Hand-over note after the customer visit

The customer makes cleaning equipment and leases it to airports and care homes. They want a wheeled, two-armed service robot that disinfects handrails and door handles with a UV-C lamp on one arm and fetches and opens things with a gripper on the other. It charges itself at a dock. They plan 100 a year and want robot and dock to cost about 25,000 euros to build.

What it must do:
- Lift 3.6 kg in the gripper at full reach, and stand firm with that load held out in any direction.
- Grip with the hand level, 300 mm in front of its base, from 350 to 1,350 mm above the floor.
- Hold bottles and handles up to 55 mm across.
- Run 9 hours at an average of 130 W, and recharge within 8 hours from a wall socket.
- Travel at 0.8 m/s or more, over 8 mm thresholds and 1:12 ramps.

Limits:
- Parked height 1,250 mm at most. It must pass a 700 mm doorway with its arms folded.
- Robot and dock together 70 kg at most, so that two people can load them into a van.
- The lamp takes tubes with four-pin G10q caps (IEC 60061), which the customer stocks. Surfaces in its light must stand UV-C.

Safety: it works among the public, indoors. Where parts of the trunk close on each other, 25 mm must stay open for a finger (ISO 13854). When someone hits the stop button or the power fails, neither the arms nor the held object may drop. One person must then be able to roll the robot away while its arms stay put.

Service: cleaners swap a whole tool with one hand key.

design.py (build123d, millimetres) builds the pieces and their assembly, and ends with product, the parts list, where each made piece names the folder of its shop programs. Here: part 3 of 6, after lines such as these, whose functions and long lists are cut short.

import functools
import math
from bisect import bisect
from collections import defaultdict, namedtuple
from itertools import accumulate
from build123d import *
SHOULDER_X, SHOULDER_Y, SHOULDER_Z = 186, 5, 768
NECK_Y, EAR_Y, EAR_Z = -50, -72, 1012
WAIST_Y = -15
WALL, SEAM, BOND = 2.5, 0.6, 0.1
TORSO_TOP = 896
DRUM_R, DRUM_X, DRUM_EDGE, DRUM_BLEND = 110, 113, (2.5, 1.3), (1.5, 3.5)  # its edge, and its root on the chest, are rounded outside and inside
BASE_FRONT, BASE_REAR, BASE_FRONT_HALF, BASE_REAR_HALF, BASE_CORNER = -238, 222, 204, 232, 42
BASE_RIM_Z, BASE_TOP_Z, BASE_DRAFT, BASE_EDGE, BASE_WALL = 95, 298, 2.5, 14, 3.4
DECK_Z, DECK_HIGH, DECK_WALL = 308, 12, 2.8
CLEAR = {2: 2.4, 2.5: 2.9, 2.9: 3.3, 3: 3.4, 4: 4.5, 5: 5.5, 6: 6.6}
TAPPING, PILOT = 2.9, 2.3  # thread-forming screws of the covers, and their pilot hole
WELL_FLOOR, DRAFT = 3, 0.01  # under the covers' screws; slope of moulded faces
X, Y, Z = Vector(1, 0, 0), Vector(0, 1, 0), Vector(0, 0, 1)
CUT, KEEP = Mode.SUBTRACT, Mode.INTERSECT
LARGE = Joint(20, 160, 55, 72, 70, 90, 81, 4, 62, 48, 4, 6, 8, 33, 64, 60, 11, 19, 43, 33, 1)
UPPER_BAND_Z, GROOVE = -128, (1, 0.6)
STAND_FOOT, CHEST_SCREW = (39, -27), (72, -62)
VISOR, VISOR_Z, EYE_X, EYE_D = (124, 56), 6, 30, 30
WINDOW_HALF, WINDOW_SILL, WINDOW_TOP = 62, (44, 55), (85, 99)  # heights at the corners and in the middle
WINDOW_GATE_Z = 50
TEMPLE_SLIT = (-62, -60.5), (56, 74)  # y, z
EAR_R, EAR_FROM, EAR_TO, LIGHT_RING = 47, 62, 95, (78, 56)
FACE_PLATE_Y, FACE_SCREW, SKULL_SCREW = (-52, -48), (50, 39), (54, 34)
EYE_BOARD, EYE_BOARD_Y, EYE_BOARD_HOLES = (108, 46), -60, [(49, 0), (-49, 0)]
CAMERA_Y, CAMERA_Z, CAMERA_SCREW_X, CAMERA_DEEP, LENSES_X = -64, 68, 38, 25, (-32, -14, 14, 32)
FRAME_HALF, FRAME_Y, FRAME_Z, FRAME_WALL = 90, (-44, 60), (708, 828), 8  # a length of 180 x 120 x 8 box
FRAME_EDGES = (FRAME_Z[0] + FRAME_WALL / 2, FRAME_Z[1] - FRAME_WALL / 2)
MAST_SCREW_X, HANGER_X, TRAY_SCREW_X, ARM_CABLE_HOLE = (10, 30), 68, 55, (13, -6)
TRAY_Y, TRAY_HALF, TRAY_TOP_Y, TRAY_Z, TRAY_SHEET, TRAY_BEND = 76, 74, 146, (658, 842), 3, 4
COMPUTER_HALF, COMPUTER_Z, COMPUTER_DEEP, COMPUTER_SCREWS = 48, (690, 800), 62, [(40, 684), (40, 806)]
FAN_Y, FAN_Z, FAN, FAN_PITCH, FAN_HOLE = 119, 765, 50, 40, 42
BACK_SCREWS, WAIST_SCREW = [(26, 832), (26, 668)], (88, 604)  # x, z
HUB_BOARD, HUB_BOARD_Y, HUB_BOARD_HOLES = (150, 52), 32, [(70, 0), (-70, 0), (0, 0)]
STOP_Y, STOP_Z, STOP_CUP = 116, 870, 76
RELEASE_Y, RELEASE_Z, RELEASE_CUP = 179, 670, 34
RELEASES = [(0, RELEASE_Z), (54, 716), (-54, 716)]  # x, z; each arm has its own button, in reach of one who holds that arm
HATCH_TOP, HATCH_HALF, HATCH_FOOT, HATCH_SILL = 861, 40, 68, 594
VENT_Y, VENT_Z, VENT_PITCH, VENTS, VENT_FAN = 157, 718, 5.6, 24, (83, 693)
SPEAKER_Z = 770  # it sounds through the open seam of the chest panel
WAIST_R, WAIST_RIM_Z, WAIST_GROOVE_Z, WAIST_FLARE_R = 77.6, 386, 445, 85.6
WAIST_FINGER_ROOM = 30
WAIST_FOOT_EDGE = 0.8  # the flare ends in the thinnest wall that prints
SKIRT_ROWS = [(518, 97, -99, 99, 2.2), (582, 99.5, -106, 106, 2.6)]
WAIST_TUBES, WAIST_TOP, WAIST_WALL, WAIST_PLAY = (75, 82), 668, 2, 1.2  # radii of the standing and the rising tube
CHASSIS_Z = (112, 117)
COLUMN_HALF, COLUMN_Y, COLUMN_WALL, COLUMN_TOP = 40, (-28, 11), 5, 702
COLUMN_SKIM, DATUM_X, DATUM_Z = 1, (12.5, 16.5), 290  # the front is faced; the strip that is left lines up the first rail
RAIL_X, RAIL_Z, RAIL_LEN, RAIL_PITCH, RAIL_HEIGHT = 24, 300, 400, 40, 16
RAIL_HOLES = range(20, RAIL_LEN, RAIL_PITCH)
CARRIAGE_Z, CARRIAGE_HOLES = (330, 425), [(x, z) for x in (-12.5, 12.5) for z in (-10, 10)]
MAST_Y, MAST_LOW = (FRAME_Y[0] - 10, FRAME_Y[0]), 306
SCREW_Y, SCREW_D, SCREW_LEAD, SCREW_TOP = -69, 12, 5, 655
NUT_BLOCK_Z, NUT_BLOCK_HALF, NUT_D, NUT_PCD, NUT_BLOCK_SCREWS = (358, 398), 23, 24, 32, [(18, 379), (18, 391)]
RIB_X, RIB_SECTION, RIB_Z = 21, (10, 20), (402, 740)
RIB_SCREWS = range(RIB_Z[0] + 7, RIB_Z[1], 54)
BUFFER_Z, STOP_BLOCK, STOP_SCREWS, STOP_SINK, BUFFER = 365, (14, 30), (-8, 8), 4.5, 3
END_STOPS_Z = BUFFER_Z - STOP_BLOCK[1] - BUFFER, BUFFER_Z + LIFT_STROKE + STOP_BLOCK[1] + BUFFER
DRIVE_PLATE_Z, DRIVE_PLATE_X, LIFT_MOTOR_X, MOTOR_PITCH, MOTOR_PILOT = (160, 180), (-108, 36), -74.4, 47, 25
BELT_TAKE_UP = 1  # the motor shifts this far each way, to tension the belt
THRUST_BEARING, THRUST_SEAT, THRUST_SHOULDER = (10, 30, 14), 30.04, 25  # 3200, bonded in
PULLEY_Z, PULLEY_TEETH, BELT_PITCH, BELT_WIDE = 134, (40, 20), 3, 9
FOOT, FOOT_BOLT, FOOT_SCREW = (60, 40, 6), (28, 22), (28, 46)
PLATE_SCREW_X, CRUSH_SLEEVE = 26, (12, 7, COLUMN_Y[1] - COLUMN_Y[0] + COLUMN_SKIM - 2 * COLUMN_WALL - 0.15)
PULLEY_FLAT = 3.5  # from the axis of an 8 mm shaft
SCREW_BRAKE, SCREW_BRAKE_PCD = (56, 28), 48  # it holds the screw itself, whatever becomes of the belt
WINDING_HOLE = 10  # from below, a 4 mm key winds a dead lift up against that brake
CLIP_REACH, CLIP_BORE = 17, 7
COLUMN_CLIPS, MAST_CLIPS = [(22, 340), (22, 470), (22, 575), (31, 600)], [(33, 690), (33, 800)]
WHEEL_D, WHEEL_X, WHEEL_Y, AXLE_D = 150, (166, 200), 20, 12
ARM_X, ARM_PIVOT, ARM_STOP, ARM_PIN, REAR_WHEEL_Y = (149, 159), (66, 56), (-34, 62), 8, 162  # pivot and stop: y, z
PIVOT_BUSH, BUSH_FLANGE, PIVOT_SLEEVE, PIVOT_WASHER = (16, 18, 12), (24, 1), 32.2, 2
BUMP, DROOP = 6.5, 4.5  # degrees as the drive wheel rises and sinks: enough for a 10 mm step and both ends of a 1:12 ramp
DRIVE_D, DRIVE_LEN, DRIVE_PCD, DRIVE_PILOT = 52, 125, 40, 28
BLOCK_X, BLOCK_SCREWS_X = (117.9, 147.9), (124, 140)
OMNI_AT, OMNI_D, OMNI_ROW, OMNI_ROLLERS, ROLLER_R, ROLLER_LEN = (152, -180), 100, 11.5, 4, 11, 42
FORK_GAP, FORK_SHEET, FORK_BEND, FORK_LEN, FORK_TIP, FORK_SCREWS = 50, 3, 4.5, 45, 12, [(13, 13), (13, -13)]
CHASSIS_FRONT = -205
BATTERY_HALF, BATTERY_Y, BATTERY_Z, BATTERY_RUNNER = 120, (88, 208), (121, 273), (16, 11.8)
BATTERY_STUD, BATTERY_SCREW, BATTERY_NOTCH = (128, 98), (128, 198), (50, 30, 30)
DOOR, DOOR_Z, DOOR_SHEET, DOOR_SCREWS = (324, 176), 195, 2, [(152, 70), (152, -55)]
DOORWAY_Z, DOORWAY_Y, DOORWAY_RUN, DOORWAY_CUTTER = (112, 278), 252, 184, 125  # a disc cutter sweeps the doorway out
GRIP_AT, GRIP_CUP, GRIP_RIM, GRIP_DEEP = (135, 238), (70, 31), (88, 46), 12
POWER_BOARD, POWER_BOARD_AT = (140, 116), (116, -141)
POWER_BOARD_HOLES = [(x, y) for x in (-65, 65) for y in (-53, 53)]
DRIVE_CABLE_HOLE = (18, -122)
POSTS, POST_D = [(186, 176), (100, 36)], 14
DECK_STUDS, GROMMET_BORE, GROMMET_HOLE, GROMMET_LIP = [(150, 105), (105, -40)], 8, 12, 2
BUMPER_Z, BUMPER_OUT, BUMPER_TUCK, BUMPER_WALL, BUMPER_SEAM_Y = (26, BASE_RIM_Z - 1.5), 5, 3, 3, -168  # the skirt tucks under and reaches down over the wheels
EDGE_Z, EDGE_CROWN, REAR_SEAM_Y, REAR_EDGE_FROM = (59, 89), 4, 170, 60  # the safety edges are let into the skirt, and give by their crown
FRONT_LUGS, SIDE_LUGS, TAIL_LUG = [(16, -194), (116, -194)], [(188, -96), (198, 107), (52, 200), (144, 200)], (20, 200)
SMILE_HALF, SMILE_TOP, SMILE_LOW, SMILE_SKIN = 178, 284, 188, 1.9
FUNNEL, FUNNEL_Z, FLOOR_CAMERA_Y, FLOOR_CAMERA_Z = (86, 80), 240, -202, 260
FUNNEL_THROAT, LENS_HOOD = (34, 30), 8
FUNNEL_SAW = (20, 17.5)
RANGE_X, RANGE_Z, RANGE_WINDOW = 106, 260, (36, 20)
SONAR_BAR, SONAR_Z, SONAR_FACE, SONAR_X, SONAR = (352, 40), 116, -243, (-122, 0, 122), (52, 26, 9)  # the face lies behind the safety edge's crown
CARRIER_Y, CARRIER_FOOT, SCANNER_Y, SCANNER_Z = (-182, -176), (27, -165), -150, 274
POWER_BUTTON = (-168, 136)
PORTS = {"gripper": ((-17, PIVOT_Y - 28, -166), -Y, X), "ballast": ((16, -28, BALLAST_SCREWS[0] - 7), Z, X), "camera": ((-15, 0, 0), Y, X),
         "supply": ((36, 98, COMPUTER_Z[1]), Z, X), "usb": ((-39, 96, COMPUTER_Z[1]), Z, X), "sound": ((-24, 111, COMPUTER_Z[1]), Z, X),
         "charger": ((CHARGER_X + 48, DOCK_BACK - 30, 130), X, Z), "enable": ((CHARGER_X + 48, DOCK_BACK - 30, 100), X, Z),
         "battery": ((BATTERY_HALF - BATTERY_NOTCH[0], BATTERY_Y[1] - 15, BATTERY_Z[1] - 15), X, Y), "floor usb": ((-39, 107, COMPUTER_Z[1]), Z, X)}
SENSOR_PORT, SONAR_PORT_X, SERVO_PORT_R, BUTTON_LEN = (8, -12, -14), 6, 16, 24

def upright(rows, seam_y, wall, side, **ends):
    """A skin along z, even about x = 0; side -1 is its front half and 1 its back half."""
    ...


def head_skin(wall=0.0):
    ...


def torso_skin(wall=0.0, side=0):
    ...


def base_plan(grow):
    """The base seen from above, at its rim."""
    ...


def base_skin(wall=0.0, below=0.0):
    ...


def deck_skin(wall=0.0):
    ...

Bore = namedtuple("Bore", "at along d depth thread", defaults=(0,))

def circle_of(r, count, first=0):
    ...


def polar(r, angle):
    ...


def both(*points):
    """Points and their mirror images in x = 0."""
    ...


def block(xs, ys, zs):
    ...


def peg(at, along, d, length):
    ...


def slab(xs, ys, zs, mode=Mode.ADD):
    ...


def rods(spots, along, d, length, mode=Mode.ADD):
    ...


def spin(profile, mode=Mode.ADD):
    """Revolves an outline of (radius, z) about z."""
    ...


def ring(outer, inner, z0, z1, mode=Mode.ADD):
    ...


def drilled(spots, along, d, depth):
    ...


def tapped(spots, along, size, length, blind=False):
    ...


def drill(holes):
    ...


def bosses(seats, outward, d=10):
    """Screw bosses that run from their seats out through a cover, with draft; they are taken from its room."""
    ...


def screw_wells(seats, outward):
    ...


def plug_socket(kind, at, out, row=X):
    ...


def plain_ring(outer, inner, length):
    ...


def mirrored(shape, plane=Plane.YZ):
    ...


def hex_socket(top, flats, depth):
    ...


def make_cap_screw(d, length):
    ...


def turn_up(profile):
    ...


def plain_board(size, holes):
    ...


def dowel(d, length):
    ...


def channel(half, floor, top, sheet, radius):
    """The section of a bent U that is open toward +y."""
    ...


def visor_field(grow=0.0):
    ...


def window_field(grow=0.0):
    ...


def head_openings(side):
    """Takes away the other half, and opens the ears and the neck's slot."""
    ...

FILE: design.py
def make_face_shell():
    seats = both((FACE_SCREW[0], FACE_PLATE_Y[0], FACE_SCREW[1]))
    with BuildPart() as shell:
        add(head_skin())
        add(head_skin(WALL) - bosses(seats, -Y, 7), mode=CUT)
        add([visor_field(BOND), window_field(BOND)], mode=CUT)
        rods([(WINDOW_HALF - 1, -60, WINDOW_GATE_Z)], -Y, 3, 30, CUT)  # room for the stub of the window's gate
        for s in (1, -1):
            slab((s * (WINDOW_HALF - 2), s * 90), *TEMPLE_SLIT, CUT)
        rods(seats, -Y, PILOT, 12, CUT)
        head_openings(-1)
    return shell.part


def make_skull_shell():
    seats = both((*SKULL_SCREW, 0))
    with BuildPart() as shell:
        add(head_skin())
        add(head_skin(WALL) - bosses(seats, Y), mode=CUT)
        screw_wells(seats, Y)
        head_openings(1)
    return shell.part


def make_forehead_window():
    """Smoked polycarbonate from a polished tool; it passes infrared."""
    with BuildPart() as pane:
        add(head_skin() & window_field())
        add(head_skin(WALL), mode=CUT)
    return pane.part


def make_visor():
    with BuildPart() as pane:
        add(head_skin() & visor_field())
        add(head_skin(WALL), mode=CUT)
        with BuildSketch(Plane.XZ.offset(60)):
            with Locations((EYE_X, VISOR_Z), (-EYE_X, VISOR_Z)):
                SlotCenterToCenter(SEAM, EYE_D + 2 * BOND)  # drawn out sideways, for the scatter of the eyes' spacing
        extrude(amount=50, mode=CUT)
    return pane.part


def make_eye_diffuser():
    back = EYE_BOARD_Y - 12
    with BuildPart() as eyes:
        rods(both((EYE_X, back, VISOR_Z)), -Y, EYE_D, 40)
        slab((-EYE_X, EYE_X), (back, back - 2), (VISOR_Z - 4, VISOR_Z + 4))
        add(head_skin(), mode=KEEP)
        rods(both((EYE_X, back, VISOR_Z)), -Y, EYE_D - 4, 9, CUT)
    return eyes.part


def make_ear_disc():
    outer, inner = (d / 2 for d in LIGHT_RING)
    with BuildPart() as ear:
        spin([(19, EAR_FROM), (26, EAR_FROM), (26, EAR_TO - 11), (EAR_R - 4, EAR_TO - 11), (EAR_R - WALL, EAR_FROM + 4), (EAR_R, EAR_FROM + 4), (EAR_R, EAR_TO - 11),
              (EAR_R - 2, EAR_TO - 5), (outer + 2, EAR_TO), (inner - 1, EAR_TO), (inner - 8, EAR_TO + 1.2), (0, EAR_TO + 1.8), (0, EAR_TO - 2), (19, EAR_TO - 2)])
        ring(2 * (outer + BOND), 2 * (inner - BOND), EAR_TO - 8, EAR_TO + 1, CUT)
        rods([(0, -(outer + inner) / 2, EAR_TO - 12)], Z, 6, 5, CUT)  # the light's plug
    return ear.part


def make_ear_light_ring():
    return plain_ring(*LIGHT_RING, 5)


def make_eye_board():
    return plain_board(EYE_BOARD, EYE_BOARD_HOLES)


def camera_holes():
    return tapped(both((CAMERA_SCREW_X, 0, 0)), -Y, 3, 6)


def make_head_camera():
    with BuildPart() as camera:
        with BuildSketch(Plane.XZ):
            SlotOverall(90, 25)
        extrude(amount=CAMERA_DEEP)
        rods([(x, -CAMERA_DEEP, 0) for x in LENSES_X], Y, 9, 1.5, CUT)
        drill(camera_holes())
        plug_socket("USB-C", *PORTS["camera"])
    return camera.part


def make_camera_baffle():
    """It reaches up to the window, and keeps the projector's light out of the lenses."""
    with BuildPart() as baffle:
        with BuildSketch(Plane((0, CAMERA_Y - CAMERA_DEEP, CAMERA_Z), x_dir=X, z_dir=-Y)):
            SlotOverall(82, 19)
            with Locations([(x, 0) for x in LENSES_X]):
                Circle(7, mode=CUT)
        extrude(amount=12)
        add(head_skin(WALL + 0.2), mode=KEEP)
    return baffle.part


# ---------------------------------------------------------------- Torso


def frame_side_holes(s):
    return tapped([(s * FRAME_HALF, SHOULDER_Y + u, SHOULDER_Z + v) for u, v in LARGE.mounts], X * -s, LARGE.screw, FRAME_WALL)


def frame_holes():
    top = FRAME_Z[1]
    return (tapped(both(*[(x, FRAME_Y[0], z) for x in MAST_SCREW_X for z in FRAME_EDGES], (HANGER_X, FRAME_Y[0], FRAME_EDGES[0])), Y, 4, 12, blind=True)
            + tapped(both(*[(TRAY_SCREW_X, FRAME_Y[1], z) for z in FRAME_EDGES]), -Y, 4, 13, blind=True)
            + tapped(both((*STAND_FOOT, top)), -Z, 4, FRAME_WALL) + tapped([(x, HUB_BOARD_Y + y, top) for x, y in HUB_BOARD_HOLES], -Z, 3, FRAME_WALL)
            + drilled(both((*ARM_CABLE_HOLE, top)), -Z, 16, FRAME_WALL))


def make_shoulder_frame():
    with BuildPart() as frame:
        slab((-FRAME_HALF, FRAME_HALF), FRAME_Y, FRAME_Z)
        slab((FRAME_WALL - FRAME_HALF, FRAME_HALF - FRAME_WALL), FRAME_Y, (FRAME_Z[0] + FRAME_WALL, FRAME_Z[1] - FRAME_WALL), CUT)
        rods([(-FRAME_HALF, SHOULDER_Y, SHOULDER_Z)], X, LARGE.housing, 2 * FRAME_HALF, CUT)
        drill(frame_holes() + frame_side_holes(1) + frame_side_holes(-1))
    return frame.part


def fan_spots(x):
    return [(x, FAN_Y + s * FAN_PITCH / 2, FAN_Z + s * FAN_PITCH / 2) for s in (1, -1)]


def tray_holes():
    return (tapped(both(*[(x, TRAY_Y, z) for x, z in BACK_SCREWS + COMPUTER_SCREWS]), Y, 3, TRAY_SHEET)
            + [h for s in (1, -1) for h in tapped(fan_spots(s * TRAY_HALF), X * -s, 3, TRAY_SHEET)])


def make_computer_tray():
    with BuildPart() as tray:
        extrude(Pos(0, 0, TRAY_Z[0]) * channel(TRAY_HALF, TRAY_Y, TRAY_TOP_Y, TRAY_SHEET, TRAY_BEND), TRAY_Z[1] - TRAY_Z[0])
        rods([(-TRAY_HALF, FAN_Y, FAN_Z)], X, FAN_HOLE, 2 * TRAY_HALF, CUT)
        rods(both(*[(TRAY_SCREW_X, TRAY_Y, z) for z in FRAME_EDGES]), Y, CLEAR[4], TRAY_SHEET, CUT)
        drill(tray_holes())
    return tray.part


def make_computer():
    back = TRAY_Y + TRAY_SHEET
    with BuildPart() as case:
        slab((-COMPUTER_HALF, COMPUTER_HALF), (back, back + COMPUTER_DEEP), COMPUTER_Z)
        slab((-COMPUTER_HALF, COMPUTER_HALF), (back, back + 3), (COMPUTER_Z[0] - 12, COMPUTER_Z[1] + 12))
        add([block((-60, 60), (back + 36, back + 70), (z, z + 6)) for z in range(COMPUTER_Z[0] + 7, COMPUTER_Z[1] - 8, 10)], mode=CUT)  # cooling fins
        rods(both(*[(x, back, z) for x, z in COMPUTER_SCREWS]), Y, CLEAR[3], 3, CUT)
        for kind, name in (("Micro-Fit 2x5", "supply"), ("USB-C", "usb"), ("USB-C", "floor usb"), ("JST PH 2", "sound")):
            plug_socket(kind, *PORTS[name])
    return case.part


def make_fan():
    with BuildPart() as fan:  # frame and impeller are drawn as one
        with BuildSketch():
            RectangleRounded(FAN, FAN, 4)
            Circle(FAN / 2 - 2, mode=CUT)
            Circle(11)
            with PolarLocations(17, 7):
                Rectangle(14, 5, rotation=20)
            with GridLocations(FAN_PITCH, FAN_PITCH, 2, 2):
                Circle(CLEAR[3] / 2, mode=CUT)
        extrude(amount=10)
    return fan.part


def make_speaker():
    with BuildPart() as speaker:
        with BuildSketch():
            SlotOverall(74, 14)
            with Locations(both((31, 0))):
                Circle(CLEAR[3] / 2, mode=CUT)
        extrude(amount=3)
        spin([(0, 0), (25, 0), (25, 24), (22, 24), (7, 17), (0, 19)])
    return speaker.part


def make_hub_board():
    return plain_board(HUB_BOARD, HUB_BOARD_HOLES)


def back_seats():
    return both(*[(x, TRAY_Y + TRAY_SHEET, z) for x, z in BACK_SCREWS]), both((WAIST_SCREW[0], SHOULDER_Y, WAIST_SCREW[1]))


def torso_roof(y):
    return TORSO_TOP - 0.2 - DRAFT * abs(y - SHOULDER_Y)

@functools.cache
def torso_solids(s):
    """The outside and the room of the chest (s = -1) or the back, with the drums that the shoulders turn on."""
    solids = []
    for wall in (0, WALL):
        near, far = SHOULDER_Y - s * bool(wall), SHOULDER_Y + s * 200
        plan = [(u * (DRUM_X - wall - DRAFT * s * (y - SHOULDER_Y)), y, 500) for u, y in ((1, near), (1, far), (-1, far), (-1, near))]
        above = [(-150, y, torso_roof(SHOULDER_Y) - DRAFT * s * (y - SHOULDER_Y) - wall + z) for y, z in ((near - s, 0), (far, 0), (far, 20), (near - s, 20))]
        drum = peg((-150, SHOULDER_Y, SHOULDER_Z), X, 2 * (DRUM_R - wall), 300).rotate(Axis((0, SHOULDER_Y, SHOULDER_Z), X), 90 * s)
        drum = (drum & Solid.extrude(Face(Wire.make_polygon(plan)), Z * 500)).solid()
        drum = drum.fillet(DRUM_EDGE[bool(wall)], drum.edges().filter_by(GeomType.LINE, reverse=True))
        whole = torso_skin(wall, s) - Solid.extrude(Face(Wire.make_polygon(above)), X * 300) + drum
        if s < 0:
            fronts = [Vector(u * (DRUM_X - 18), SHOULDER_Y - DRUM_R + wall, SHOULDER_Z) for u in (1, -1)]
            whole = whole.solid().fillet(DRUM_BLEND[bool(wall)], [min(whole.edges(), key=lambda edge: (edge @ 0.5 - p).length) for p in fronts])
        solids.append(whole)
    hem = block((-150, 150), (-200, 200), (HATCH_SILL - 6, HATCH_SILL - 6 + GROOVE[0])) - torso_skin(GROOVE[1], s)
    return solids[0] - hem, solids[1] - bosses(sum(back_seats(), []), Y) if s > 0 else solids[1]


def shoulder_opening():
    return peg((-150, SHOULDER_Y, SHOULDER_Z), X, 116, 300)


def chest_openings():
    with BuildSketch(Plane((0, NECK_Y + 28, TORSO_TOP - 10)), mode=Mode.PRIVATE) as neck:
        Trapezoid(54, 100, 87, rotation=180)
        fillet(neck.vertices(), 20)
    return [hatch_field(1), shoulder_opening(), Solid.extrude(neck.sketch.face(), Z * 20)]


def vents(s):
    with BuildSketch(Plane.YZ.offset(66 * s), mode=Mode.PRIVATE) as slots:
        with Locations([(VENT_Y, VENT_Z + n * VENT_PITCH) for n in range(VENTS)]):
            Rectangle(40, 2, rotation=-38)
        with Locations(VENT_FAN):
            with PolarLocations(68, 6, -68, 42):
                Rectangle(36, 2.4)
    return [Solid.extrude(slot, X * (70 * s)) for slot in slots.sketch.faces()]


def stop_well(grow=0.0):
    return peg((0, STOP_Y, STOP_Z - 3), Z, STOP_CUP + 2 * grow, 70)


def release_wells():
    return [peg((x, RELEASE_Y - 16, z), Y, RELEASE_CUP + 2 * BOND, 21) for x, z in RELEASES]


def hatch_field(grow=0.0):
    half, foot, spring = HATCH_HALF + grow, HATCH_FOOT + grow, HATCH_TOP - HATCH_HALF
    with BuildSketch(Plane.XZ.offset(100), mode=Mode.PRIVATE) as field:
        with BuildLine():
            ThreePointArc((-half, spring), (0, HATCH_TOP + grow), (half, spring))
            for s in (1, -1):
                Spline((s * half, spring), (s * (half + 5), 730), (s * (foot - 3), 650), (s * foot, HATCH_SILL - grow), tangents=((0, -1), (0, -1)))
            Line((-foot, HATCH_SILL - grow), (foot, HATCH_SILL - grow))
        make_face()
    return Solid.extrude(field.sketch.face(), Y * -100)


def make_chest_shell():
    outside, room = torso_solids(-1)
    with BuildPart() as shell:
        add(outside)
        add(room, mode=CUT)
        add(chest_openings(), mode=CUT)
        drill(chest_holes())
    return shell.part


def chest_holes():
    return drilled(both((*CHEST_SCREW, TORSO_TOP)), -Z, CLEAR[TAPPING], 5)


def make_left_chest_lug():
    x, z = WAIST_SCREW
    with BuildPart() as lug:
        slab((x - 4.5, DRUM_X), (SHOULDER_Y, SHOULDER_Y - 16), (z - 6, z + 6))
        add(torso_skin(WALL + BOND, -1), mode=KEEP)
        rods([(x, SHOULDER_Y, z)], -Y, PILOT, 16, CUT)
    return lug.part


def make_right_chest_lug():
    return mirrored(make_left_chest_lug())


def make_chest_panel():
    lands = [hatch_field(1 - BOND) & block((-90, 90), (-250, 0), (z, z + 16)) for z in (612, 700, 790)]  # bonded across the seam
    with BuildPart() as panel:
        add(torso_skin(0, -1))
        add(torso_skin(WALL, -1), mode=CUT)
        add(hatch_field() + lands, mode=KEEP)
    return panel.part


def make_back_housing():
    outside, room = torso_solids(1)
    with BuildPart() as shell:
        add(outside)
        add(room, mode=CUT)
        add([shoulder_opening(), stop_well(BOND), *release_wells(), *vents(1), *vents(-1)], mode=CUT)
        screw_wells(sum(back_seats(), []), Y)
    return shell.part


def make_stop_cup():
    with BuildPart() as cup:
        add(stop_well() & torso_skin(0, 1))
        rods([(0, STOP_Y, STOP_Z)], Z, STOP_CUP - 2 * WALL, 40, CUT)
        rods([(0, STOP_Y, STOP_Z)], -Z, 16.2, 3, CUT)
    return cup.part


def make_stop_button():
    with BuildPart() as button:  # the head travels 4 mm and is drawn as one with the body
        spin([(0, -BUTTON_LEN), (7.5, -BUTTON_LEN), (7.5, -10), (8, -10), (8, 0), (11, 0), (11, 7), (7, 7), (7, 15), (15, 17), (15, 24), (11, 28), (0, 29)])
        plug_socket("JST PH 4", (0, 0, -BUTTON_LEN), -Z)
    return button.part


def make_release_cup():
    """Its rim stands above the button, so that a wall or a passer-by can't press it."""
    with BuildPart() as cup:
        rods([(0, RELEASE_Y - 16, 0)], Y, RELEASE_CUP, 21)
        for y, way in ((RELEASE_Y, Y), (RELEASE_Y - 3, -Y)):
            rods([(0, y, 0)], way, RELEASE_CUP - 2 * WALL, 20, CUT)
        rods([(0, RELEASE_Y, 0)], -Y, 16.2, 3, CUT)
    return cup.part


def make_release_button():
    with BuildPart() as button:  # the cap is drawn as one with the body
        spin([(0, -BUTTON_LEN), (7.5, -BUTTON_LEN), (7.5, -10), (8, -10), (8, 0), (10, 0), (9.5, 1.5), (7, 1.5), (7, 3), (0, 3)])
        plug_socket("JST PH 2", (0, 0, -BUTTON_LEN), -Z)
    return button.part


def make_button_nut():
    with BuildPart() as nut:
        with BuildSketch():
            RegularPolygon(10, 6, major_radius=False)
            Circle(8, mode=CUT)
        extrude(amount=4)
    return nut.part


def make_waist_column():
    r = WAIST_TUBES[0]
    with BuildPart() as tube:
        ring(2 * r, 2 * (r - WAIST_WALL), DECK_Z + DECK_HIGH, WAIST_TOP)
    return tube.part


def make_waist_foot():
    bore, low, top = WAIST_TUBES[0] + BOND, DECK_Z + DECK_HIGH, WAIST_RIM_Z - WAIST_FINGER_ROOM
    edge, toe = (bore + WAIST_FOOT_EDGE, top), (WAIST_FLARE_R, low + 1)
    with BuildPart() as foot:
        with BuildSketch(Plane.XZ):
            with BuildLine():
                Polyline(edge, (bore, top), (bore, low), (WAIST_FLARE_R, low), toe)
                TangentArc(edge, toe, tangent=(0, -1))
            make_face()
        revolve(axis=Axis.Z)
    return foot.part


def make_waist_sleeve():
    r, low = WAIST_TUBES[1], SKIRT_ROWS[0][0]
    with BuildPart() as tube:
        ring(2 * r, 2 * (r - WAIST_WALL), low, FRAME_Z[0] - 8)
    return tube.part


def make_waist_cuff():
    bore, r, low, top = WAIST_TUBES[0] + WAIST_PLAY, WAIST_TUBES[1], WAIST_RIM_Z, SKIRT_ROWS[0][0]
    seat, groove = r - WAIST_WALL - BOND, WAIST_R + (r - WAIST_R) * (WAIST_GROOVE_Z - low) / (top - low)
    with BuildPart() as cuff:
        spin([(bore, low), (WAIST_R, low), (r, top), (seat, top), (seat, top + 10), (seat - 1.5, top + 10), (seat - 1.5, top - 2), (r - WALL, top - 4),
              (groove - WALL, WAIST_GROOVE_Z), (bore, low + 20)])
        ring(2 * r, 2 * (groove - GROOVE[1]), WAIST_GROOVE_Z, WAIST_GROOVE_Z + GROOVE[0], CUT)
    return cuff.part


def make_left_waist_hanger():
    face, rim = FRAME_Y[0] - WAIST_Y, FRAME_Z[0] - 8
    with BuildPart() as hanger:
        slab((HANGER_X - 8, HANGER_X + 9), (face - 12, face), (rim - 24, rim))
        rods([(0, 0, rim)], -Z, 2 * (WAIST_TUBES[1] - WAIST_WALL - BOND), 24, KEEP)
        slab((HANGER_X - 8, HANGER_X + 5), (face - 4, face), (rim, FRAME_EDGES[0] + 6))
        rods([(HANGER_X, face, FRAME_EDGES[0])], -Y, CLEAR[4], 4, CUT)
    return hanger.part


def make_right_waist_hanger():
    return mirrored(make_left_waist_hanger())


def make_waist_skirt():
    bore, low, edge = WAIST_TUBES[1] + BOND, SKIRT_ROWS[0][0], dict(start=(6, "flat"))
    with BuildPart() as skirt:
        add(upright(SKIRT_ROWS, 0, 0, 0, **edge))
        add(upright(SKIRT_ROWS, 0, WALL, 0, **edge), mode=CUT)
        rods([(0, 0, low + 1)], Z, 2 * (bore + WALL), 13)
        rods([(0, 0, low)], Z, 2 * bore, 14, CUT)
    return skirt.part


# ---------------------------------------------------------------- Lift


def column_bolt_spots(y):
    return both((PLATE_SCREW_X, y, sum(DRIVE_PLATE_Z) / 2), (FOOT_BOLT[0], y, CHASSIS_Z[1] + FOOT_BOLT[1]))


def column_holes():
    front, back = COLUMN_Y
    return (tapped(both(*[(RAIL_X, front, RAIL_Z + z) for z in RAIL_HOLES]), Y, 3, COLUMN_WALL - COLUMN_SKIM)
            + tapped([(0, front, mid + z) for mid in END_STOPS_Z for z in STOP_SCREWS], Y, 4, COLUMN_WALL - COLUMN_SKIM)
            + tapped([(x, back, z) for x, z in both(*COLUMN_CLIPS)], -Y, 4, COLUMN_WALL)
            + drilled(column_bolt_spots(front), Y, CLEAR[6], back - front))


def make_lift_column():
    (front, back), raw, ends = COLUMN_Y, COLUMN_Y[0] - COLUMN_SKIM, (CHASSIS_Z[1], COLUMN_TOP)
    with BuildPart() as column:
        with BuildSketch(Plane((0, (raw + back) / 2, ends[0]))):
            Rectangle(2 * COLUMN_HALF, back - raw)
            offset(amount=-COLUMN_WALL, mode=CUT)
        extrude(amount=ends[1] - ends[0])
        slab((-COLUMN_HALF, COLUMN_HALF), (raw, front), ends, CUT)
        slab(DATUM_X, (raw, front), (DATUM_Z, COLUMN_TOP))
        drill(column_holes())
    return column.part


def make_crush_sleeve():
    return plain_ring(*CRUSH_SLEEVE)


def foot_holes():
    return (tapped(both((*FOOT_SCREW, 0)), Z, 6, FOOT[2]) + drilled(both((FOOT_BOLT[0], 0, FOOT_BOLT[1])), Y, CLEAR[6], FOOT[2])
            + drilled([(0, COLUMN_Y[0] - SCREW_Y, 0)], Z, WINDING_HOLE, FOOT[2]))


def make_column_foot():
    with BuildPart() as angle:
        slab((-COLUMN_HALF, COLUMN_HALF), (0, FOOT[0]), (0, FOOT[2]))
        slab((-COLUMN_HALF, COLUMN_HALF), (0, FOOT[2]), (0, FOOT[1]))
        drill(foot_holes())
    return angle.part


def make_nut(d, flats, high, insert=0):
    with BuildPart() as nut:
        with BuildSketch():
            RegularPolygon(flats / 2, 6, major_radius=False)
            Circle(d / 2, mode=CUT)
        extrude(amount=high)
        if insert:
            spin([(d / 2, high), (0.47 * flats, high), (0.4 * flats, high + insert), (d / 2, high + insert)])
    return nut.part


def rail_section(play):
    half = [(7.5, 0), (7.5, -5), (6.3, -6), (6.3, -7), (7.5, -8), (7.5, -10 - play)]
    return Face(Wire.make_polygon([(x + play, y, 0) for x, y in half] + [(-x - play, y, 0) for x, y in half[::-1]]))


def make_rail():
    with BuildPart() as rail:
        extrude(rail_section(0), RAIL_LEN, dir=Z)
        rods([(0, 0, z) for z in RAIL_HOLES], -Y, 3.5, 10, CUT)
        rods([(0, -5.5, z) for z in RAIL_HOLES], -Y, 6, 5, CUT)
    return rail.part


def carriage_holes():
    return tapped([(x, -RAIL_HEIGHT, z) for x, z in CARRIAGE_HOLES], Y, 3, 4)


def make_carriage():
    with BuildPart() as carriage:
        slab((-16, 16), (-4, -RAIL_HEIGHT), (-21, 21))
        extrude(rail_section(0.05), 21, both=True, mode=CUT)
        drill(carriage_holes())
    return carriage.part


def make_carriage_screw():
    with BuildPart() as screw:
        add(Pos(Z=0.5) * make_cap_screw(3, 14))
        rods([(0, 0, 0)], Z, 6, 0.5)
    return screw.part


def carriage_spots(y):
    return both(*[(RAIL_X + x, y, mid + z) for mid in CARRIAGE_Z for x, z in CARRIAGE_HOLES])


def rib_spots(y):
    return both(*[(RIB_X, y, z) for z in RIB_SCREWS])


def mast_holes():
    front, thick = MAST_Y[0], MAST_Y[1] - MAST_Y[0]
    return (drilled(carriage_spots(front), Y, CLEAR[3], thick)
            + drilled(both(*[(x, front, z) for x in MAST_SCREW_X for z in FRAME_EDGES], *[(x, front, z) for x, z in NUT_BLOCK_SCREWS]), Y, CLEAR[4], thick)
            + tapped([(x, front, z) for x, z in both(*MAST_CLIPS) + [(0, BUFFER_Z + z) for z in STOP_SCREWS]] + rib_spots(front), Y, 4, thick)
            + tapped(both((31, front, SPEAKER_Z)), Y, 3, thick))


def make_mast():
    with BuildPart() as mast:
        slab((-COLUMN_HALF, COLUMN_HALF), MAST_Y, (MAST_LOW, FRAME_Z[1]))
        drill(mast_holes())
    return mast.part


def rib_holes():
    return drilled([(0, -RIB_SECTION[1], z) for z in RIB_SCREWS], Y, CLEAR[4], RIB_SECTION[1])


def make_mast_rib():
    wide, deep = RIB_SECTION
    with BuildPart() as rib:
        slab((-wide / 2, wide / 2), (-deep, 0), RIB_Z)
        drill(rib_holes())
    return rib.part


def nut_block_holes():
    return (tapped(both((NUT_PCD / 2, SCREW_Y, NUT_BLOCK_Z[0])), Z, 4, 12, blind=True)
            + tapped(both(*[(x, MAST_Y[0], z) for x, z in NUT_BLOCK_SCREWS]), -Y, 4, 12, blind=True))


def make_nut_block():
    with BuildPart() as housing:
        slab((-NUT_BLOCK_HALF, NUT_BLOCK_HALF), (MAST_Y[0], 2 * SCREW_Y - MAST_Y[0]), NUT_BLOCK_Z)
        fillet(housing.edges().filter_by(Axis.Z).group_by(Axis.Y)[0], 10)
        rods([(0, SCREW_Y, NUT_BLOCK_Z[0])], Z, NUT_D, 50, CUT)
        drill(nut_block_holes())
    return housing.part


def pulley_flat():
    slab((-4, 4), (-5, -PULLEY_FLAT), (PULLEY_Z, PULLEY_Z + 9), CUT)


def make_ball_screw():
    top = DRIVE_PLATE_Z[1]
    with BuildPart() as screw:
        spin([(0, PULLEY_Z), (4, PULLEY_Z), (4, PULLEY_Z + 22), (5, PULLEY_Z + 22), (5, top), (SCREW_D / 2, top), (SCREW_D / 2, SCREW_TOP), (0, SCREW_TOP)])
        pulley_flat()
        slab((-2, 2), (0, SCREW_D / 2 + 1.5), (top + 3, top + 15))  # the brake's key
        hex_socket(PULLEY_Z + 5, 4, 5)
    return screw.part


def screw_brake_spots(z):
    return [(x, SCREW_Y + y, z) for x, y in circle_of(SCREW_BRAKE_PCD / 2, 3, 90)]


def make_screw_brake():
    low = DRIVE_PLATE_Z[1]
    with BuildPart() as brake:
        rods([(0, SCREW_Y, low)], Z, *SCREW_BRAKE)
        rods([(0, SCREW_Y, low)], Z, 22, SCREW_BRAKE[1], CUT)
        rods([(0, SCREW_Y, low + 5.8)], Z, 41, 4.4, CUT)
        rods(screw_brake_spots(low), Z, CLEAR[3], SCREW_BRAKE[1], CUT)
    return brake.part


def make_screw_brake_disc():
    with BuildPart() as disc:
        ring(40, 20, 6, 10)
        ring(20, SCREW_D + 0.04, 3, 15)
        slab((-2.02, 2.02), (0, SCREW_D / 2 + 1.8), (3, 15), CUT)
    return disc.part


def make_ball_nut():
    with BuildPart() as nut:
        ring(40, SCREW_D, -10, 0)
        slab((-20, 20), (-14, 14), (-10, 0), KEEP)
        ring(NUT_D - 0.04, SCREW_D, 0, 30)
        rods(both((NUT_PCD / 2, 0, 0)), -Z, CLEAR[4], 10, CUT)
    return nut.part


def stop_block_holes():
    mouths = [(0, -STOP_BLOCK[0], z) for z in STOP_SCREWS]
    return drilled(mouths, Y, CLEAR[4], STOP_BLOCK[0]) + drilled(mouths, Y, 8, STOP_SINK)


def make_stop_block():
    side, long = STOP_BLOCK
    with BuildPart() as stop:
        slab((-side / 2, side / 2), (-side, 0), (-long / 2, long / 2))
        drill(stop_block_holes())
    return stop.part


def make_buffer():
    with BuildPart() as buffer:
        with BuildSketch():
            RectangleRounded(STOP_BLOCK[0], STOP_BLOCK[0] - 2, 1)
        extrude(amount=BUFFER)
    return buffer.part


def lift_motor_spots(z):
    return [(LIFT_MOTOR_X + u * MOTOR_PITCH / 2, SCREW_Y + v * MOTOR_PITCH / 2, z) for u in (1, -1) for v in (1, -1)]


def drive_plate_holes():
    return (drilled(lift_motor_spots(DRIVE_PLATE_Z[1]), -Z, 4 + 2 * BELT_TAKE_UP, DRIVE_PLATE_Z[1] - DRIVE_PLATE_Z[0]) + tapped(screw_brake_spots(DRIVE_PLATE_Z[1]), -Z, 3, 8, blind=True),
            tapped(both((PLATE_SCREW_X, COLUMN_Y[0], sum(DRIVE_PLATE_Z) / 2)), -Y, 6, 18, blind=True))


def make_lift_drive_plate():
    top = DRIVE_PLATE_Z[1]
    with BuildPart() as plate:
        slab(DRIVE_PLATE_X, (COLUMN_Y[0], SCREW_Y - 31), DRIVE_PLATE_Z)
        fillet(plate.edges().filter_by(Axis.Z), 4)
        rods([(LIFT_MOTOR_X, SCREW_Y, top)], -Z, MOTOR_PILOT + 2 * BELT_TAKE_UP, 20, CUT)
        rods([(0, SCREW_Y, top)], -Z, THRUST_SHOULDER, 20, CUT)
        rods([(0, SCREW_Y, top)], -Z, THRUST_SEAT, THRUST_BEARING[2], CUT)
        drill(sum(drive_plate_holes(), []))
    return plate.part


def make_lift_motor():
    with BuildPart() as motor:
        with BuildSketch():
            RectangleRounded(57, 57, 4)
            with GridLocations(MOTOR_PITCH, MOTOR_PITCH, 2, 2):
                Circle(CLEAR[4] / 2, mode=CUT)
        extrude(amount=6)
        spin([(0, -2), (MOTOR_PILOT / 2 - 0.03, -2), (MOTOR_PILOT / 2 - 0.03, 0), (27, 0), (27, 96), (25, 98), (0, 98)])
        rods([(0, 0, -2)], Z, 8.2, 22.2, CUT)
    return motor.part


def make_lift_motor_shaft():
    with BuildPart() as shaft:
        add(Pos(Z=PULLEY_Z) * dowel(8, DRIVE_PLATE_Z[1] + 20 - PULLEY_Z))
        pulley_flat()
    return shaft.part


def pulley_radius(teeth):
    return teeth * BELT_PITCH / (2 * math.pi) - 0.38


def make_pulley(teeth):
    r = pulley_radius(teeth)
    with BuildPart() as pulley:
        spin([(4, 0), (9, 0), (9, 8), (r + 2, 8), (r + 2, 9), (r, 9), (r, 10 + BELT_WIDE), (r + 2, 10 + BELT_WIDE), (r + 2, 20), (4, 20)])
        drill(pulley_holes())
    return pulley.part


def pulley_holes():
    return tapped([(0, -9, 4)], Y, 3, 5.5)


def make_set_screw():
    with BuildPart() as screw:
        rods([(0, 0, 0)], -Z, 3, 5)
        hex_socket(0, 1.5, 2)
    return screw.part


def make_lift_belt():
    big, small = (pulley_radius(t) for t in PULLEY_TEETH)
    lean = 90 + math.degrees(math.asin((big - small) / -LIFT_MOTOR_X))
    with BuildPart() as belt:
        for back, mode in ((1.3, Mode.ADD), (0, CUT)):
            (a, b), (c, d) = polar(big + back, lean), polar(small + back, lean)
            with BuildSketch():
                with BuildLine():
                    ThreePointArc((a, b), (big + back, 0), (a, -b))
                    ThreePointArc((LIFT_MOTOR_X + c, d), (LIFT_MOTOR_X - small - back, 0), (LIFT_MOTOR_X + c, -d))
                    for s in (1, -1):
                        Line((a, s * b), (LIFT_MOTOR_X + c, s * d))
                make_face()
            extrude(amount=BELT_WIDE, mode=mode)
    return belt.part


def make_cable_clip():
    with BuildPart() as clip:
        slab((-5, CLIP_REACH), (-5, 5), (0, 2))
        rods([(CLIP_REACH, -5, CLIP_BORE / 2 + 1.2)], Y, CLIP_BORE + 2, 10)
        rods([(CLIP_REACH, -5, CLIP_BORE / 2 + 1.2)], Y, CLIP_BORE, 10, CUT)
        rods([(0, 0, 0)], Z, CLEAR[4], 2, CUT)
    return clip.part


# ---------------------------------------------------------------- Base


def power_board_spots(z):
    return [(POWER_BOARD_AT[0] + x, POWER_BOARD_AT[1] + y, z) for x, y in POWER_BOARD_HOLES]


def foot_screw_spots():
    return both((FOOT_SCREW[0], COLUMN_Y[1] + FOOT_SCREW[1]), (FOOT_SCREW[0], COLUMN_Y[0] - FOOT_SCREW[1]))


def block_screw_spots():
    return both(*[(x, y) for x in BLOCK_SCREWS_X for y, _ in (ARM_PIVOT, ARM_STOP)])


def chassis_outline():
    with BuildSketch(mode=Mode.PRIVATE) as plate:
        add(base_plan(-12))
        with Locations((0, CHASSIS_FRONT - 50)):
            Rectangle(500, 100, mode=CUT)
        with Locations(both((WHEEL_X[0] + 46, WHEEL_Y))):
            RectangleRounded(100, WHEEL_D, 5, mode=CUT)
        for spots, d in (([DRIVE_CABLE_HOLE], 34), ([(0, SCREW_Y)], WINDING_HOLE), (foot_screw_spots(), CLEAR[6]), (block_screw_spots() + both(*POSTS), CLEAR[5])):
            with Locations(spots):
                Circle(d / 2, mode=CUT)
    return plate.sketch


def chassis_holes():
    top, thick = CHASSIS_Z[1], CHASSIS_Z[1] - CHASSIS_Z[0]
    on_top = lambda *spots: [(*p, top) for p in both(*spots)]
    return (tapped(on_top(BATTERY_SCREW, *[(OMNI_AT[0] + x, OMNI_AT[1] + y) for x, y in both(*FORK_SCREWS)]), -Z, 5, thick)
            + tapped(on_top(BATTERY_STUD), -Z, 6, thick) + tapped(on_top(CARRIER_FOOT), -Z, 4, thick) + tapped(power_board_spots(top), -Z, 3, thick)
            + drilled(on_top(*FRONT_LUGS, *SIDE_LUGS, TAIL_LUG), -Z, CLEAR[TAPPING], thick))


def make_chassis():
    with BuildPart() as plate:
        extrude(Pos(0, 0, CHASSIS_Z[0]) * chassis_outline(), CHASSIS_Z[1] - CHASSIS_Z[0])
        drill(chassis_holes())
    return plate.part


def block_holes():
    return tapped([(x, 0, CHASSIS_Z[0]) for x in BLOCK_SCREWS_X], -Z, 5, 13, blind=True)


def stop_post_holes():
    return block_holes() + tapped([(BLOCK_X[1], 0, ARM_STOP[1])], -X, 6, 13, blind=True)


def make_stop_post():
    with BuildPart() as post:
        slab(BLOCK_X, (-10, 10), (ARM_STOP[1] - 10, CHASSIS_Z[0]))
        drill(stop_post_holes())
    return post.part


def bush_bore():
    return drilled([(BLOCK_X[1], 0, ARM_PIVOT[1])], -X, PIVOT_BUSH[1], BLOCK_X[1] - BLOCK_X[0])


def make_pivot_block():
    with BuildPart() as post:
        slab(BLOCK_X, (-15, 15), (ARM_PIVOT[1] - 15, CHASSIS_Z[0]))
        drill(block_holes() + bush_bore())
    return post.part


def make_pivot_bush():
    (bore, outside, length), (flange, thick) = PIVOT_BUSH, BUSH_FLANGE
    with BuildPart() as bush:
        spin([(bore / 2, -length), (outside / 2 - 0.3, -length), (outside / 2 + 0.025, 0.8 - length), (outside / 2 + 0.025, 0), (flange / 2, 0), (flange / 2, thick), (bore / 2, thick)])
    return bush.part


def pivot_sleeve_profile():
    r = PIVOT_BUSH[0] / 2 - 0.025
    return [(r - 0.4, 0), (r, 0.4), (r, PIVOT_SLEEVE - 0.4), (r - 0.4, PIVOT_SLEEVE)], [(4.1, 0), (4.1, PIVOT_SLEEVE)]


def make_pivot_sleeve():
    with BuildPart() as sleeve:
        turn_up(pivot_sleeve_profile())
    return sleeve.part


def make_shoulder_screw():
    with BuildPart() as screw:
        spin([(0, -11), (3, -11), (3, 0), (ARM_PIN / 2 - 0.025, 0), (ARM_PIN / 2 - 0.025, 12), (6.5, 12), (6.5, 17.5), (0, 17.5)])
        hex_socket(17.5, 4, 3.3)
    return screw.part


def swing_arm_outline():
    """Seen from the side: x points to the rear, and y up from the floor."""
    (stop, _), (pivot, _), tail, reach = ARM_STOP, ARM_PIVOT, REAR_WHEEL_Y + 13, Vector(ARM_STOP) - Vector(ARM_PIVOT)
    with BuildSketch(mode=Mode.PRIVATE) as arm:
        Polygon((stop - 11, 39), (pivot, 36), (tail, 38), (tail, 62), (WHEEL_Y + 18, 98), (WHEEL_Y - 20, 98), (stop - 11, 81), align=None)
        fillet(arm.vertices(), 5)
        play = math.degrees(0.225 / reach.length)
        with BuildLine(mode=Mode.PRIVATE):
            way = CenterArc(ARM_PIVOT, reach.length, math.degrees(math.atan2(reach.Y, reach.X)) - DROOP + play, BUMP + DROOP - 2 * play)
        SlotArc(way.edge(), ARM_PIN + 0.4, mode=CUT)
    return arm.sketch


def swing_arm_holes():
    thick = ARM_X[1] - ARM_X[0]
    return (drilled([(WHEEL_Y + u, WHEEL_D / 2 + v, thick) for u, v in circle_of(DRIVE_PCD / 2, 4, 45)], -Z, CLEAR[5], thick)
            + tapped([(*ARM_PIVOT, thick), (REAR_WHEEL_Y, OMNI_D / 2, thick)], -Z, 8, thick))


def make_swing_arm():
    with BuildPart() as arm:
        extrude(swing_arm_outline(), ARM_X[1] - ARM_X[0])
        rods([(WHEEL_Y, WHEEL_D / 2, 0)], Z, DRIVE_PILOT, 10, CUT)
        drill(swing_arm_holes())
    return arm.part


def drive_holes():
    return tapped([(*p, 0) for p in circle_of(DRIVE_PCD / 2, 4, 45)], -Z, 5, 12)


def make_wheel_drive():
    with BuildPart() as case:
        spin([(0, -DRIVE_LEN), (DRIVE_D / 2 - 2, -DRIVE_LEN), (DRIVE_D / 2 - 2, -50), (DRIVE_D / 2, -50), (DRIVE_D / 2, 0), (DRIVE_PILOT / 2 - 0.02, 0),
              (DRIVE_PILOT / 2 - 0.02, 3), (AXLE_D / 2 + 1.6, 3), (AXLE_D / 2 + 1.6, -20.2), (0, -20.2)])
        drill(drive_holes())
    return case.part


def axle_holes():
    return tapped([(0, 0, WHEEL_X[1] - 10.2 - ARM_X[0])], -Z, 6, 14)


def make_wheel_drive_shaft():
    shoulder, end = WHEEL_X[0] - ARM_X[0], axle_holes()[0].at.Z
    with BuildPart() as shaft:
        spin([(0, -20), (AXLE_D / 2 + 1.5, -20), (AXLE_D / 2 + 1.5, shoulder), (AXLE_D / 2 - 0.02, shoulder), (AXLE_D / 2 - 0.02, end), (0, end)])
        slab((-2, 2), (4.5, AXLE_D / 2 + 1.5), (shoulder + 2, end - 2))  # key
        drill(axle_holes())
    return shaft.part


def make_wheel():
    r, wide = WHEEL_D / 2, WHEEL_X[1] - WHEEL_X[0]
    with BuildPart() as wheel:
        spin([(AXLE_D / 2, 0), (16, 0), (18, 12), (r - 20, 12), (r - 18, 0), (r - 3, 0), (r, 3), (r, wide - 3), (r - 3, wide), (r - 18, wide), (r - 20, wide - 10), (AXLE_D / 2, wide - 10)])
        slab((-2.02, 2.02), (0, AXLE_D / 2 + 1.8), (0, wide), CUT)
    return wheel.part


def fork_section():
    """Half width, floor and tips of a front fork; its y points down from the chassis."""
    return FORK_GAP / 2 + FORK_SHEET, 0, CHASSIS_Z[0] - OMNI_D / 2 + FORK_TIP


def fork_holes():
    half, _, tips = fork_section()
    return (drilled([(x, 0, z) for x, z in both(*FORK_SCREWS)], Y, CLEAR[5], FORK_SHEET)
            + [h for s in (1, -1) for h in drilled([(s * half, tips - FORK_TIP, 0)], X * -s, 8.2, FORK_SHEET)])


def make_front_fork():
    with BuildPart() as fork:
        extrude(channel(*fork_section(), FORK_SHEET, FORK_BEND), FORK_LEN / 2, both=True)
        drill(fork_holes())
    return fork.part


def roller_frames():
    """In the hub, whose axis is z; each roller's z is its own axis."""
    return [Rot(0, 0, 360 / OMNI_ROLLERS * (n + row / 2)) * facing((OMNI_D / 2 - ROLLER_R, 0, OMNI_ROW * (1 - 2 * row)), Y, X) for row in (0, 1) for n in range(OMNI_ROLLERS)]


def make_omni_wheel_hub():
    with BuildPart() as hub:
        ring(30, 12.1, 0.5 - FORK_GAP / 2, FORK_GAP / 2 - 0.5)
        for z in (OMNI_ROW, -OMNI_ROW):
            ring(OMNI_D - 4, 30, z - 5, z + 5)
        add([frame * block((-ROLLER_R - 0.5, 15), (-6, 6), (-ROLLER_LEN / 2 - 0.2, ROLLER_LEN / 2 + 0.2)) for frame in roller_frames()], mode=CUT)
        add([frame * peg((0, 0, -ROLLER_LEN / 2 - 2), Z, 4, ROLLER_LEN + 4) for frame in roller_frames()])
    return hub.part


def make_omni_wheel_roller():
    with BuildPart() as roller:
        with BuildSketch(Plane.XZ):
            with Locations((ROLLER_R - OMNI_D / 2, 0)):
                Circle(OMNI_D / 2)
            with Locations((2.05, 0)):
                Rectangle(ROLLER_R, ROLLER_LEN, align=(Align.MIN, Align.CENTER), mode=KEEP)
        revolve(axis=Axis.Z)
    return roller.part


def make_battery():
    """It slides in on its runners, whose slots pass under the heads of two studs."""
    low, (front, rear), (wide, high) = CHASSIS_Z[1], BATTERY_Y, BATTERY_RUNNER
    with BuildPart() as pack:
        slab((-BATTERY_HALF, BATTERY_HALF), BATTERY_Y, BATTERY_Z)
        fillet(pack.edges().filter_by(Axis.Y).group_by(Axis.Z)[-1], 6)
        for s in (1, -1):
            slab((s * (BATTERY_HALF - 4), s * (BATTERY_HALF + wide)), BATTERY_Y, (low, low + high))
        with BuildSketch(Plane.XY.offset(low)):
            for x, y in both(BATTERY_STUD):
                SlotCenterPoint((x, front), (x, y), ARM_PIN + 0.4)
        extrude(amount=high, mode=CUT)
        rods(both((*BATTERY_SCREW, low)), Z, CLEAR[5], high, CUT)
        with Locations((BATTERY_HALF, rear, BATTERY_Z[1])):
            Box(*BATTERY_NOTCH, align=Align.MAX, mode=CUT)
        plug_socket("XT60", *PORTS["battery"])
    return pack.part


def make_power_board():
    return plain_board(POWER_BOARD, POWER_BOARD_HOLES)


def post_holes():
    return tapped([(0, 0, CHASSIS_Z[1])], Z, 5, 13, blind=True) + tapped([(0, 0, BASE_TOP_Z - BASE_WALL)], -Z, 4, 12, blind=True)


def make_shell_post():
    with BuildPart() as post:
        rods([(0, 0, CHASSIS_Z[1])], Z, POST_D, BASE_TOP_Z - BASE_WALL - CHASSIS_Z[1])
        drill(post_holes())
    return post.part


def make_deck_stud():
    """Its head slopes both ways, so that the deck pushes into its grommets and pulls out by hand."""
    top, seat, under, neck = DECK_Z + DECK_HIGH - DECK_WALL - BOND, BASE_TOP_Z + GROMMET_LIP, BASE_TOP_Z - BASE_WALL - GROMMET_LIP, GROMMET_BORE / 2
    with BuildPart() as pin:
        spin([(0, top), (7, top), (5.5, seat), (neck, seat), (neck, under), (neck + 0.7, under - 0.7), (neck + 0.7, under - 1.5), (neck - 1, under - 4.5), (0, under - 4.5)])
    return pin.part


def make_deck_grommet():
    under, r = BASE_TOP_Z - BASE_WALL, GROMMET_HOLE / 2
    with BuildPart() as grommet:
        ring(GROMMET_HOLE + 2 * GROMMET_LIP, GROMMET_BORE, BASE_TOP_Z, BASE_TOP_Z + GROMMET_LIP)
        ring(GROMMET_HOLE, GROMMET_BORE, under - GROMMET_LIP, BASE_TOP_Z)
        spin([(r, under), (r + 0.7, under), (r + 0.7, under - 0.6), (r, under - GROMMET_LIP)])
    return grommet.part


def shell_top_holes():
    """x, y and diameter of what is routed from above."""
    return [(0, WAIST_Y, 150), (0, SCANNER_Y, 50), (*POWER_BUTTON, 30), *[(*p, 5) for p in both(*POSTS)], *[(*p, GROMMET_HOLE) for p in both(*DECK_STUDS)]]


def deck_holes():
    return [(0, WAIST_Y, 2 * WAIST_TUBES[0] - 4), (*POWER_BUTTON, 16.2)]


def shell_front_holes():
    """Sawn out with hole saws; the sensor panel and the sonar bar cover them."""
    spots = lambda *points: [(x, BASE_FRONT - 1, z) for x, z in points]
    round_funnel = [(u * FUNNEL_SAW[0], FUNNEL_Z + v * FUNNEL_SAW[1]) for u in (-1, 0, 1) for v in (-1, 0, 1) if u or v]
    return (drilled(spots(*round_funnel), Y, 50, 18) + drilled(spots(*both((RANGE_X, RANGE_Z))), Y, 38, 18) + drilled(spots(*[(x + u * (SONAR[0] - SONAR[1]) / 2, SONAR_Z) for x in SONAR_X for u in (-1, 0, 1)]), Y, 30, 12))

def wall_frame(x, y, z, out):
    """On the shell's leaning wall, above the point x, y of its rim."""
    lean, out = math.tan(math.radians(BASE_DRAFT)), out.normalized()
    return facing(Vector(x, y, z) - out * (lean * (z - BASE_RIM_Z)), out + Z * lean, Z.cross(out))


def door_frame():
    return wall_frame(0, BASE_REAR, DOOR_Z, Y)


def grip_frames():
    splay = (BASE_REAR_HALF - BASE_FRONT_HALF) / (BASE_REAR - BASE_FRONT)
    return [wall_frame(s * (BASE_FRONT_HALF + splay * (GRIP_AT[0] - BASE_FRONT)), *GRIP_AT, Vector(s, -splay)) for s in (1, -1)]


def shell_wall_holes():
    """For the door's screws, and, with a hole saw, for the side grips."""
    through = lambda frame, spots, d: drilled([point(frame, *p, 1) for p in spots], heading(frame, -Z), d, BASE_WALL + 2)
    return through(door_frame(), both(*DOOR_SCREWS), CLEAR[4]) + [h for frame in grip_frames() for h in through(frame, [(x, 0) for x in (-19, 0, 19)], 38)]


def make_battery_door():
    with BuildPart() as door:
        with BuildSketch():
            RectangleRounded(*DOOR, 12)
            with Locations(both(*DOOR_SCREWS)):
                Circle(CLEAR[3] / 2, mode=CUT)
        extrude(amount=DOOR_SHEET)
    return door.part


def make_door_boss():
    return plain_ring(16, PILOT, 10)


def make_side_grip():
    with BuildPart() as cup:
        for (long, wide), z0, z1, mode in ((GRIP_RIM, 0, 1.2, Mode.ADD), (GRIP_CUP, -GRIP_DEEP - 2, 0, Mode.ADD), ([size - 4 for size in GRIP_CUP], -GRIP_DEEP, 1.2, CUT)):
            with BuildSketch(Plane.XY.offset(z0)):
                SlotOverall(long, wide)
            extrude(amount=z1 - z0, mode=mode)
        fillet(cup.edges().filter_by_position(Axis.Z, -GRIP_DEEP - 0.1, 0.1 - GRIP_DEEP), 7)
        fillet(cup.faces().sort_by(Axis.Z)[-1].inner_wires()[0].edges(), 2)
    return cup.part


def make_base_shell():
    with BuildPart() as shell:
        add(base_skin())
        add(base_skin(BASE_WALL, 1), mode=CUT)
        drill([Bore(Vector(x, y, BASE_TOP_Z), -Z, d, 5) for x, y, d in shell_top_holes()])
        drill(shell_front_holes() + shell_wall_holes())
        with BuildSketch(Plane((0, DOORWAY_Y, DOORWAY_Z[0]))):
            SlotCenterToCenter(DOORWAY_RUN, DOORWAY_CUTTER)
        extrude(amount=DOORWAY_Z[1] - DOORWAY_Z[0], mode=CUT)
    return shell.part


def make_deck():
    with BuildPart() as deck:
        add(deck_skin())
        add(deck_skin(DECK_WALL), mode=CUT)
        drill([Bore(Vector(x, y, DECK_Z + DECK_HIGH), -Z, d, 8) for x, y, d in deck_holes()])
    return deck.part


def make_power_button():
    with BuildPart() as button:  # the cap is drawn as one with the body
        spin([(0, -BUTTON_LEN), (7.5, -BUTTON_LEN), (7.5, -10), (8, -10), (8, 0), (14, 0), (13, 2), (9, 2), (9, 3), (0, 3)])
        plug_socket("JST PH 4", (0, 0, -BUTTON_LEN), -Z)
    return button.part


def funnel(grow):
    """The camera's funnel, from the panel's face back to the lens."""
    with BuildPart(mode=Mode.PRIVATE) as horn:
        for y, z, (w, h), r in ((BASE_FRONT, FUNNEL_Z, FUNNEL, 30), (BASE_FRONT + 9, FUNNEL_Z, FUNNEL, 30), (FLOOR_CAMERA_Y - 1, FLOOR_CAMERA_Z, FUNNEL_THROAT, 8)):
            with BuildSketch(Plane.XZ.offset(-y)):
                with Locations((0, z)):
                    RectangleRounded(w + 2 * grow, h + 2 * grow, r + grow)
        loft(ruled=True)
    return horn.part


def make_sensor_panel():
    with BuildPart() as panel:
        with BuildSketch(Plane.XZ.offset(190)):
            with BuildLine():
                Spline((-SMILE_HALF, SMILE_TOP), (-158, 234), (-90, 199), (0, SMILE_LOW), (90, 199), (158, 234), (SMILE_HALF, SMILE_TOP))
                Line((-SMILE_HALF, SMILE_TOP), (SMILE_HALF, SMILE_TOP))
            make_face()
            with Locations(both((RANGE_X, RANGE_Z))):
                SlotOverall(*RANGE_WINDOW, mode=CUT)
        extrude(amount=60)
        add(base_skin(-BOND), mode=CUT)
        add(funnel(0))
        add(base_skin(-SMILE_SKIN), mode=KEEP)
        add(funnel(-3), mode=CUT)
        with BuildSketch(Plane.XZ.offset(1 - FLOOR_CAMERA_Y)):
            with Locations((0, FLOOR_CAMERA_Z)):
                for inset, mode in ((1.5, Mode.ADD), (3.5, CUT)):
                    RectangleRounded(*(size - 2 * inset for size in FUNNEL_THROAT), 6 - inset, mode=mode)
        extrude(amount=LENS_HOOD)
    return panel.part


def make_sonar_bar():
    with BuildPart() as bar:
        with BuildSketch(Plane.XZ.offset(-SONAR_FACE)):
            with Locations((0, SONAR_Z)):
                RectangleRounded(*SONAR_BAR, 16)
        extrude(amount=-30)
        fillet(bar.faces().sort_by(Axis.Y)[0].edges(), 3)
        add(base_skin(-BOND), mode=CUT)
        with BuildSketch(Plane.XZ.offset(-SONAR_FACE)):
            with Locations([(x, SONAR_Z) for x in SONAR_X]):
                SlotOverall(SONAR[0] + 2 * BOND, SONAR[1] + 2 * BOND)
        extrude(amount=-SONAR[2], mode=CUT)
    return bar.part


def make_sonar():
    with BuildPart() as sonar:
        with BuildSketch(Plane.XZ):
            SlotOverall(*SONAR[:2])
        extrude(amount=-SONAR[2])
        rods(both((12, 0, 0)), Y, 18, 2, CUT)
        rods(both((12, 0.5, 0)), Y, 9, 2)
        slab((-0.5, 0.5), (0, 1), (-SONAR[1] / 2, SONAR[1] / 2), CUT)
        for at in both((SONAR_PORT_X, SONAR[2], 0)):
            plug_socket("JST GH 4", at, Y)
    return sonar.part


def make_sensor_carrier():
    (front, back), low = CARRIER_Y, CHASSIS_Z[1]
    with BuildPart() as carrier:
        slab((-32, 32), CARRIER_Y, (low, SCANNER_Z))
        slab((-32, 32), (front, CARRIER_FOOT[1] + 10), (low, low + 6))
        slab((-3, 3), (back, CARRIER_FOOT[1] + 10), (low, SCANNER_Z))
        slab((-RANGE_X - 22, RANGE_X + 22), CARRIER_Y, (RANGE_Z - 14, SCANNER_Z))
        slab((-14, 14), (back, SCANNER_Y + 36), (SCANNER_Z - 10, SCANNER_Z))
        slab((-34, 34), (SCANNER_Y - 6, SCANNER_Y + 6), (SCANNER_Z - 10, SCANNER_Z))
        rods(both((*CARRIER_FOOT, low)), Z, CLEAR[4], 6, CUT)
        rods(both((28, SCANNER_Y, SCANNER_Z)), -Z, PILOT, 10, CUT)
        rods(sensor_screw_spots(front), Y, CLEAR[3], back - front, CUT)
    return carrier.part


def sensor_screw_spots(y):
    return [(x + u, y, RANGE_Z - 3) for x in (-RANGE_X, 0, RANGE_X) for u in (-10, 10)]


def sensor_holes():
    return tapped(both((10, 0, -3)), -Y, 3, 6)


def make_floor_camera():
    deep = CARRIER_Y[0] - FLOOR_CAMERA_Y
    with BuildPart() as camera:
        slab((-18, 18), (-deep, 0), (-14, 14))
        rods([(0, -deep, 0)], Y, 14, 2, CUT)
        drill(sensor_holes())
        plug_socket("USB-C", (0, *SENSOR_PORT[1:]), -Z)
    return camera.part


def make_range_sensor():
    with BuildPart() as sensor:
        with BuildSketch(Plane.XZ):
            RectangleRounded(RANGE_WINDOW[0] + 6, RANGE_WINDOW[1] + 8, 6)
        extrude(amount=43)
        rods(both((8, -43, 0)), Y, 11, 1.5, CUT)
        drill(sensor_holes())
        for at in both(SENSOR_PORT):
            plug_socket("JST GH 4", at, -Z)
    return sensor.part


def make_laser_scanner():
    with BuildPart() as scanner:
        with BuildSketch():
            SlotOverall(68, 12)
            with Locations(both((28, 0))):
                Circle(CLEAR[3] / 2, mode=CUT)
        extrude(amount=3)
        spin([(0, 0), (23, 0), (23, 19), (21, 21), (21, 38), (19, 40), (0, 40)])
    return scanner.part


@functools.cache
def bumper_solid(wall=0.0):
    low, top = BUMPER_Z
    steps = ((low - bool(wall), -BUMPER_TUCK), *((z, BUMPER_OUT) for z in EDGE_Z), (top + bool(wall), 1 - wall / 2))
    with BuildPart(mode=Mode.PRIVATE) as skirt:
        loft([Pos(0, 0, z) * base_plan(grow - wall) for z, grow in steps], ruled=True)
    return skirt.part


def base_prism(grow, low, top):
    return Solid.extrude(Pos(Z=low) * base_plan(grow).face(), Z * (top - low))
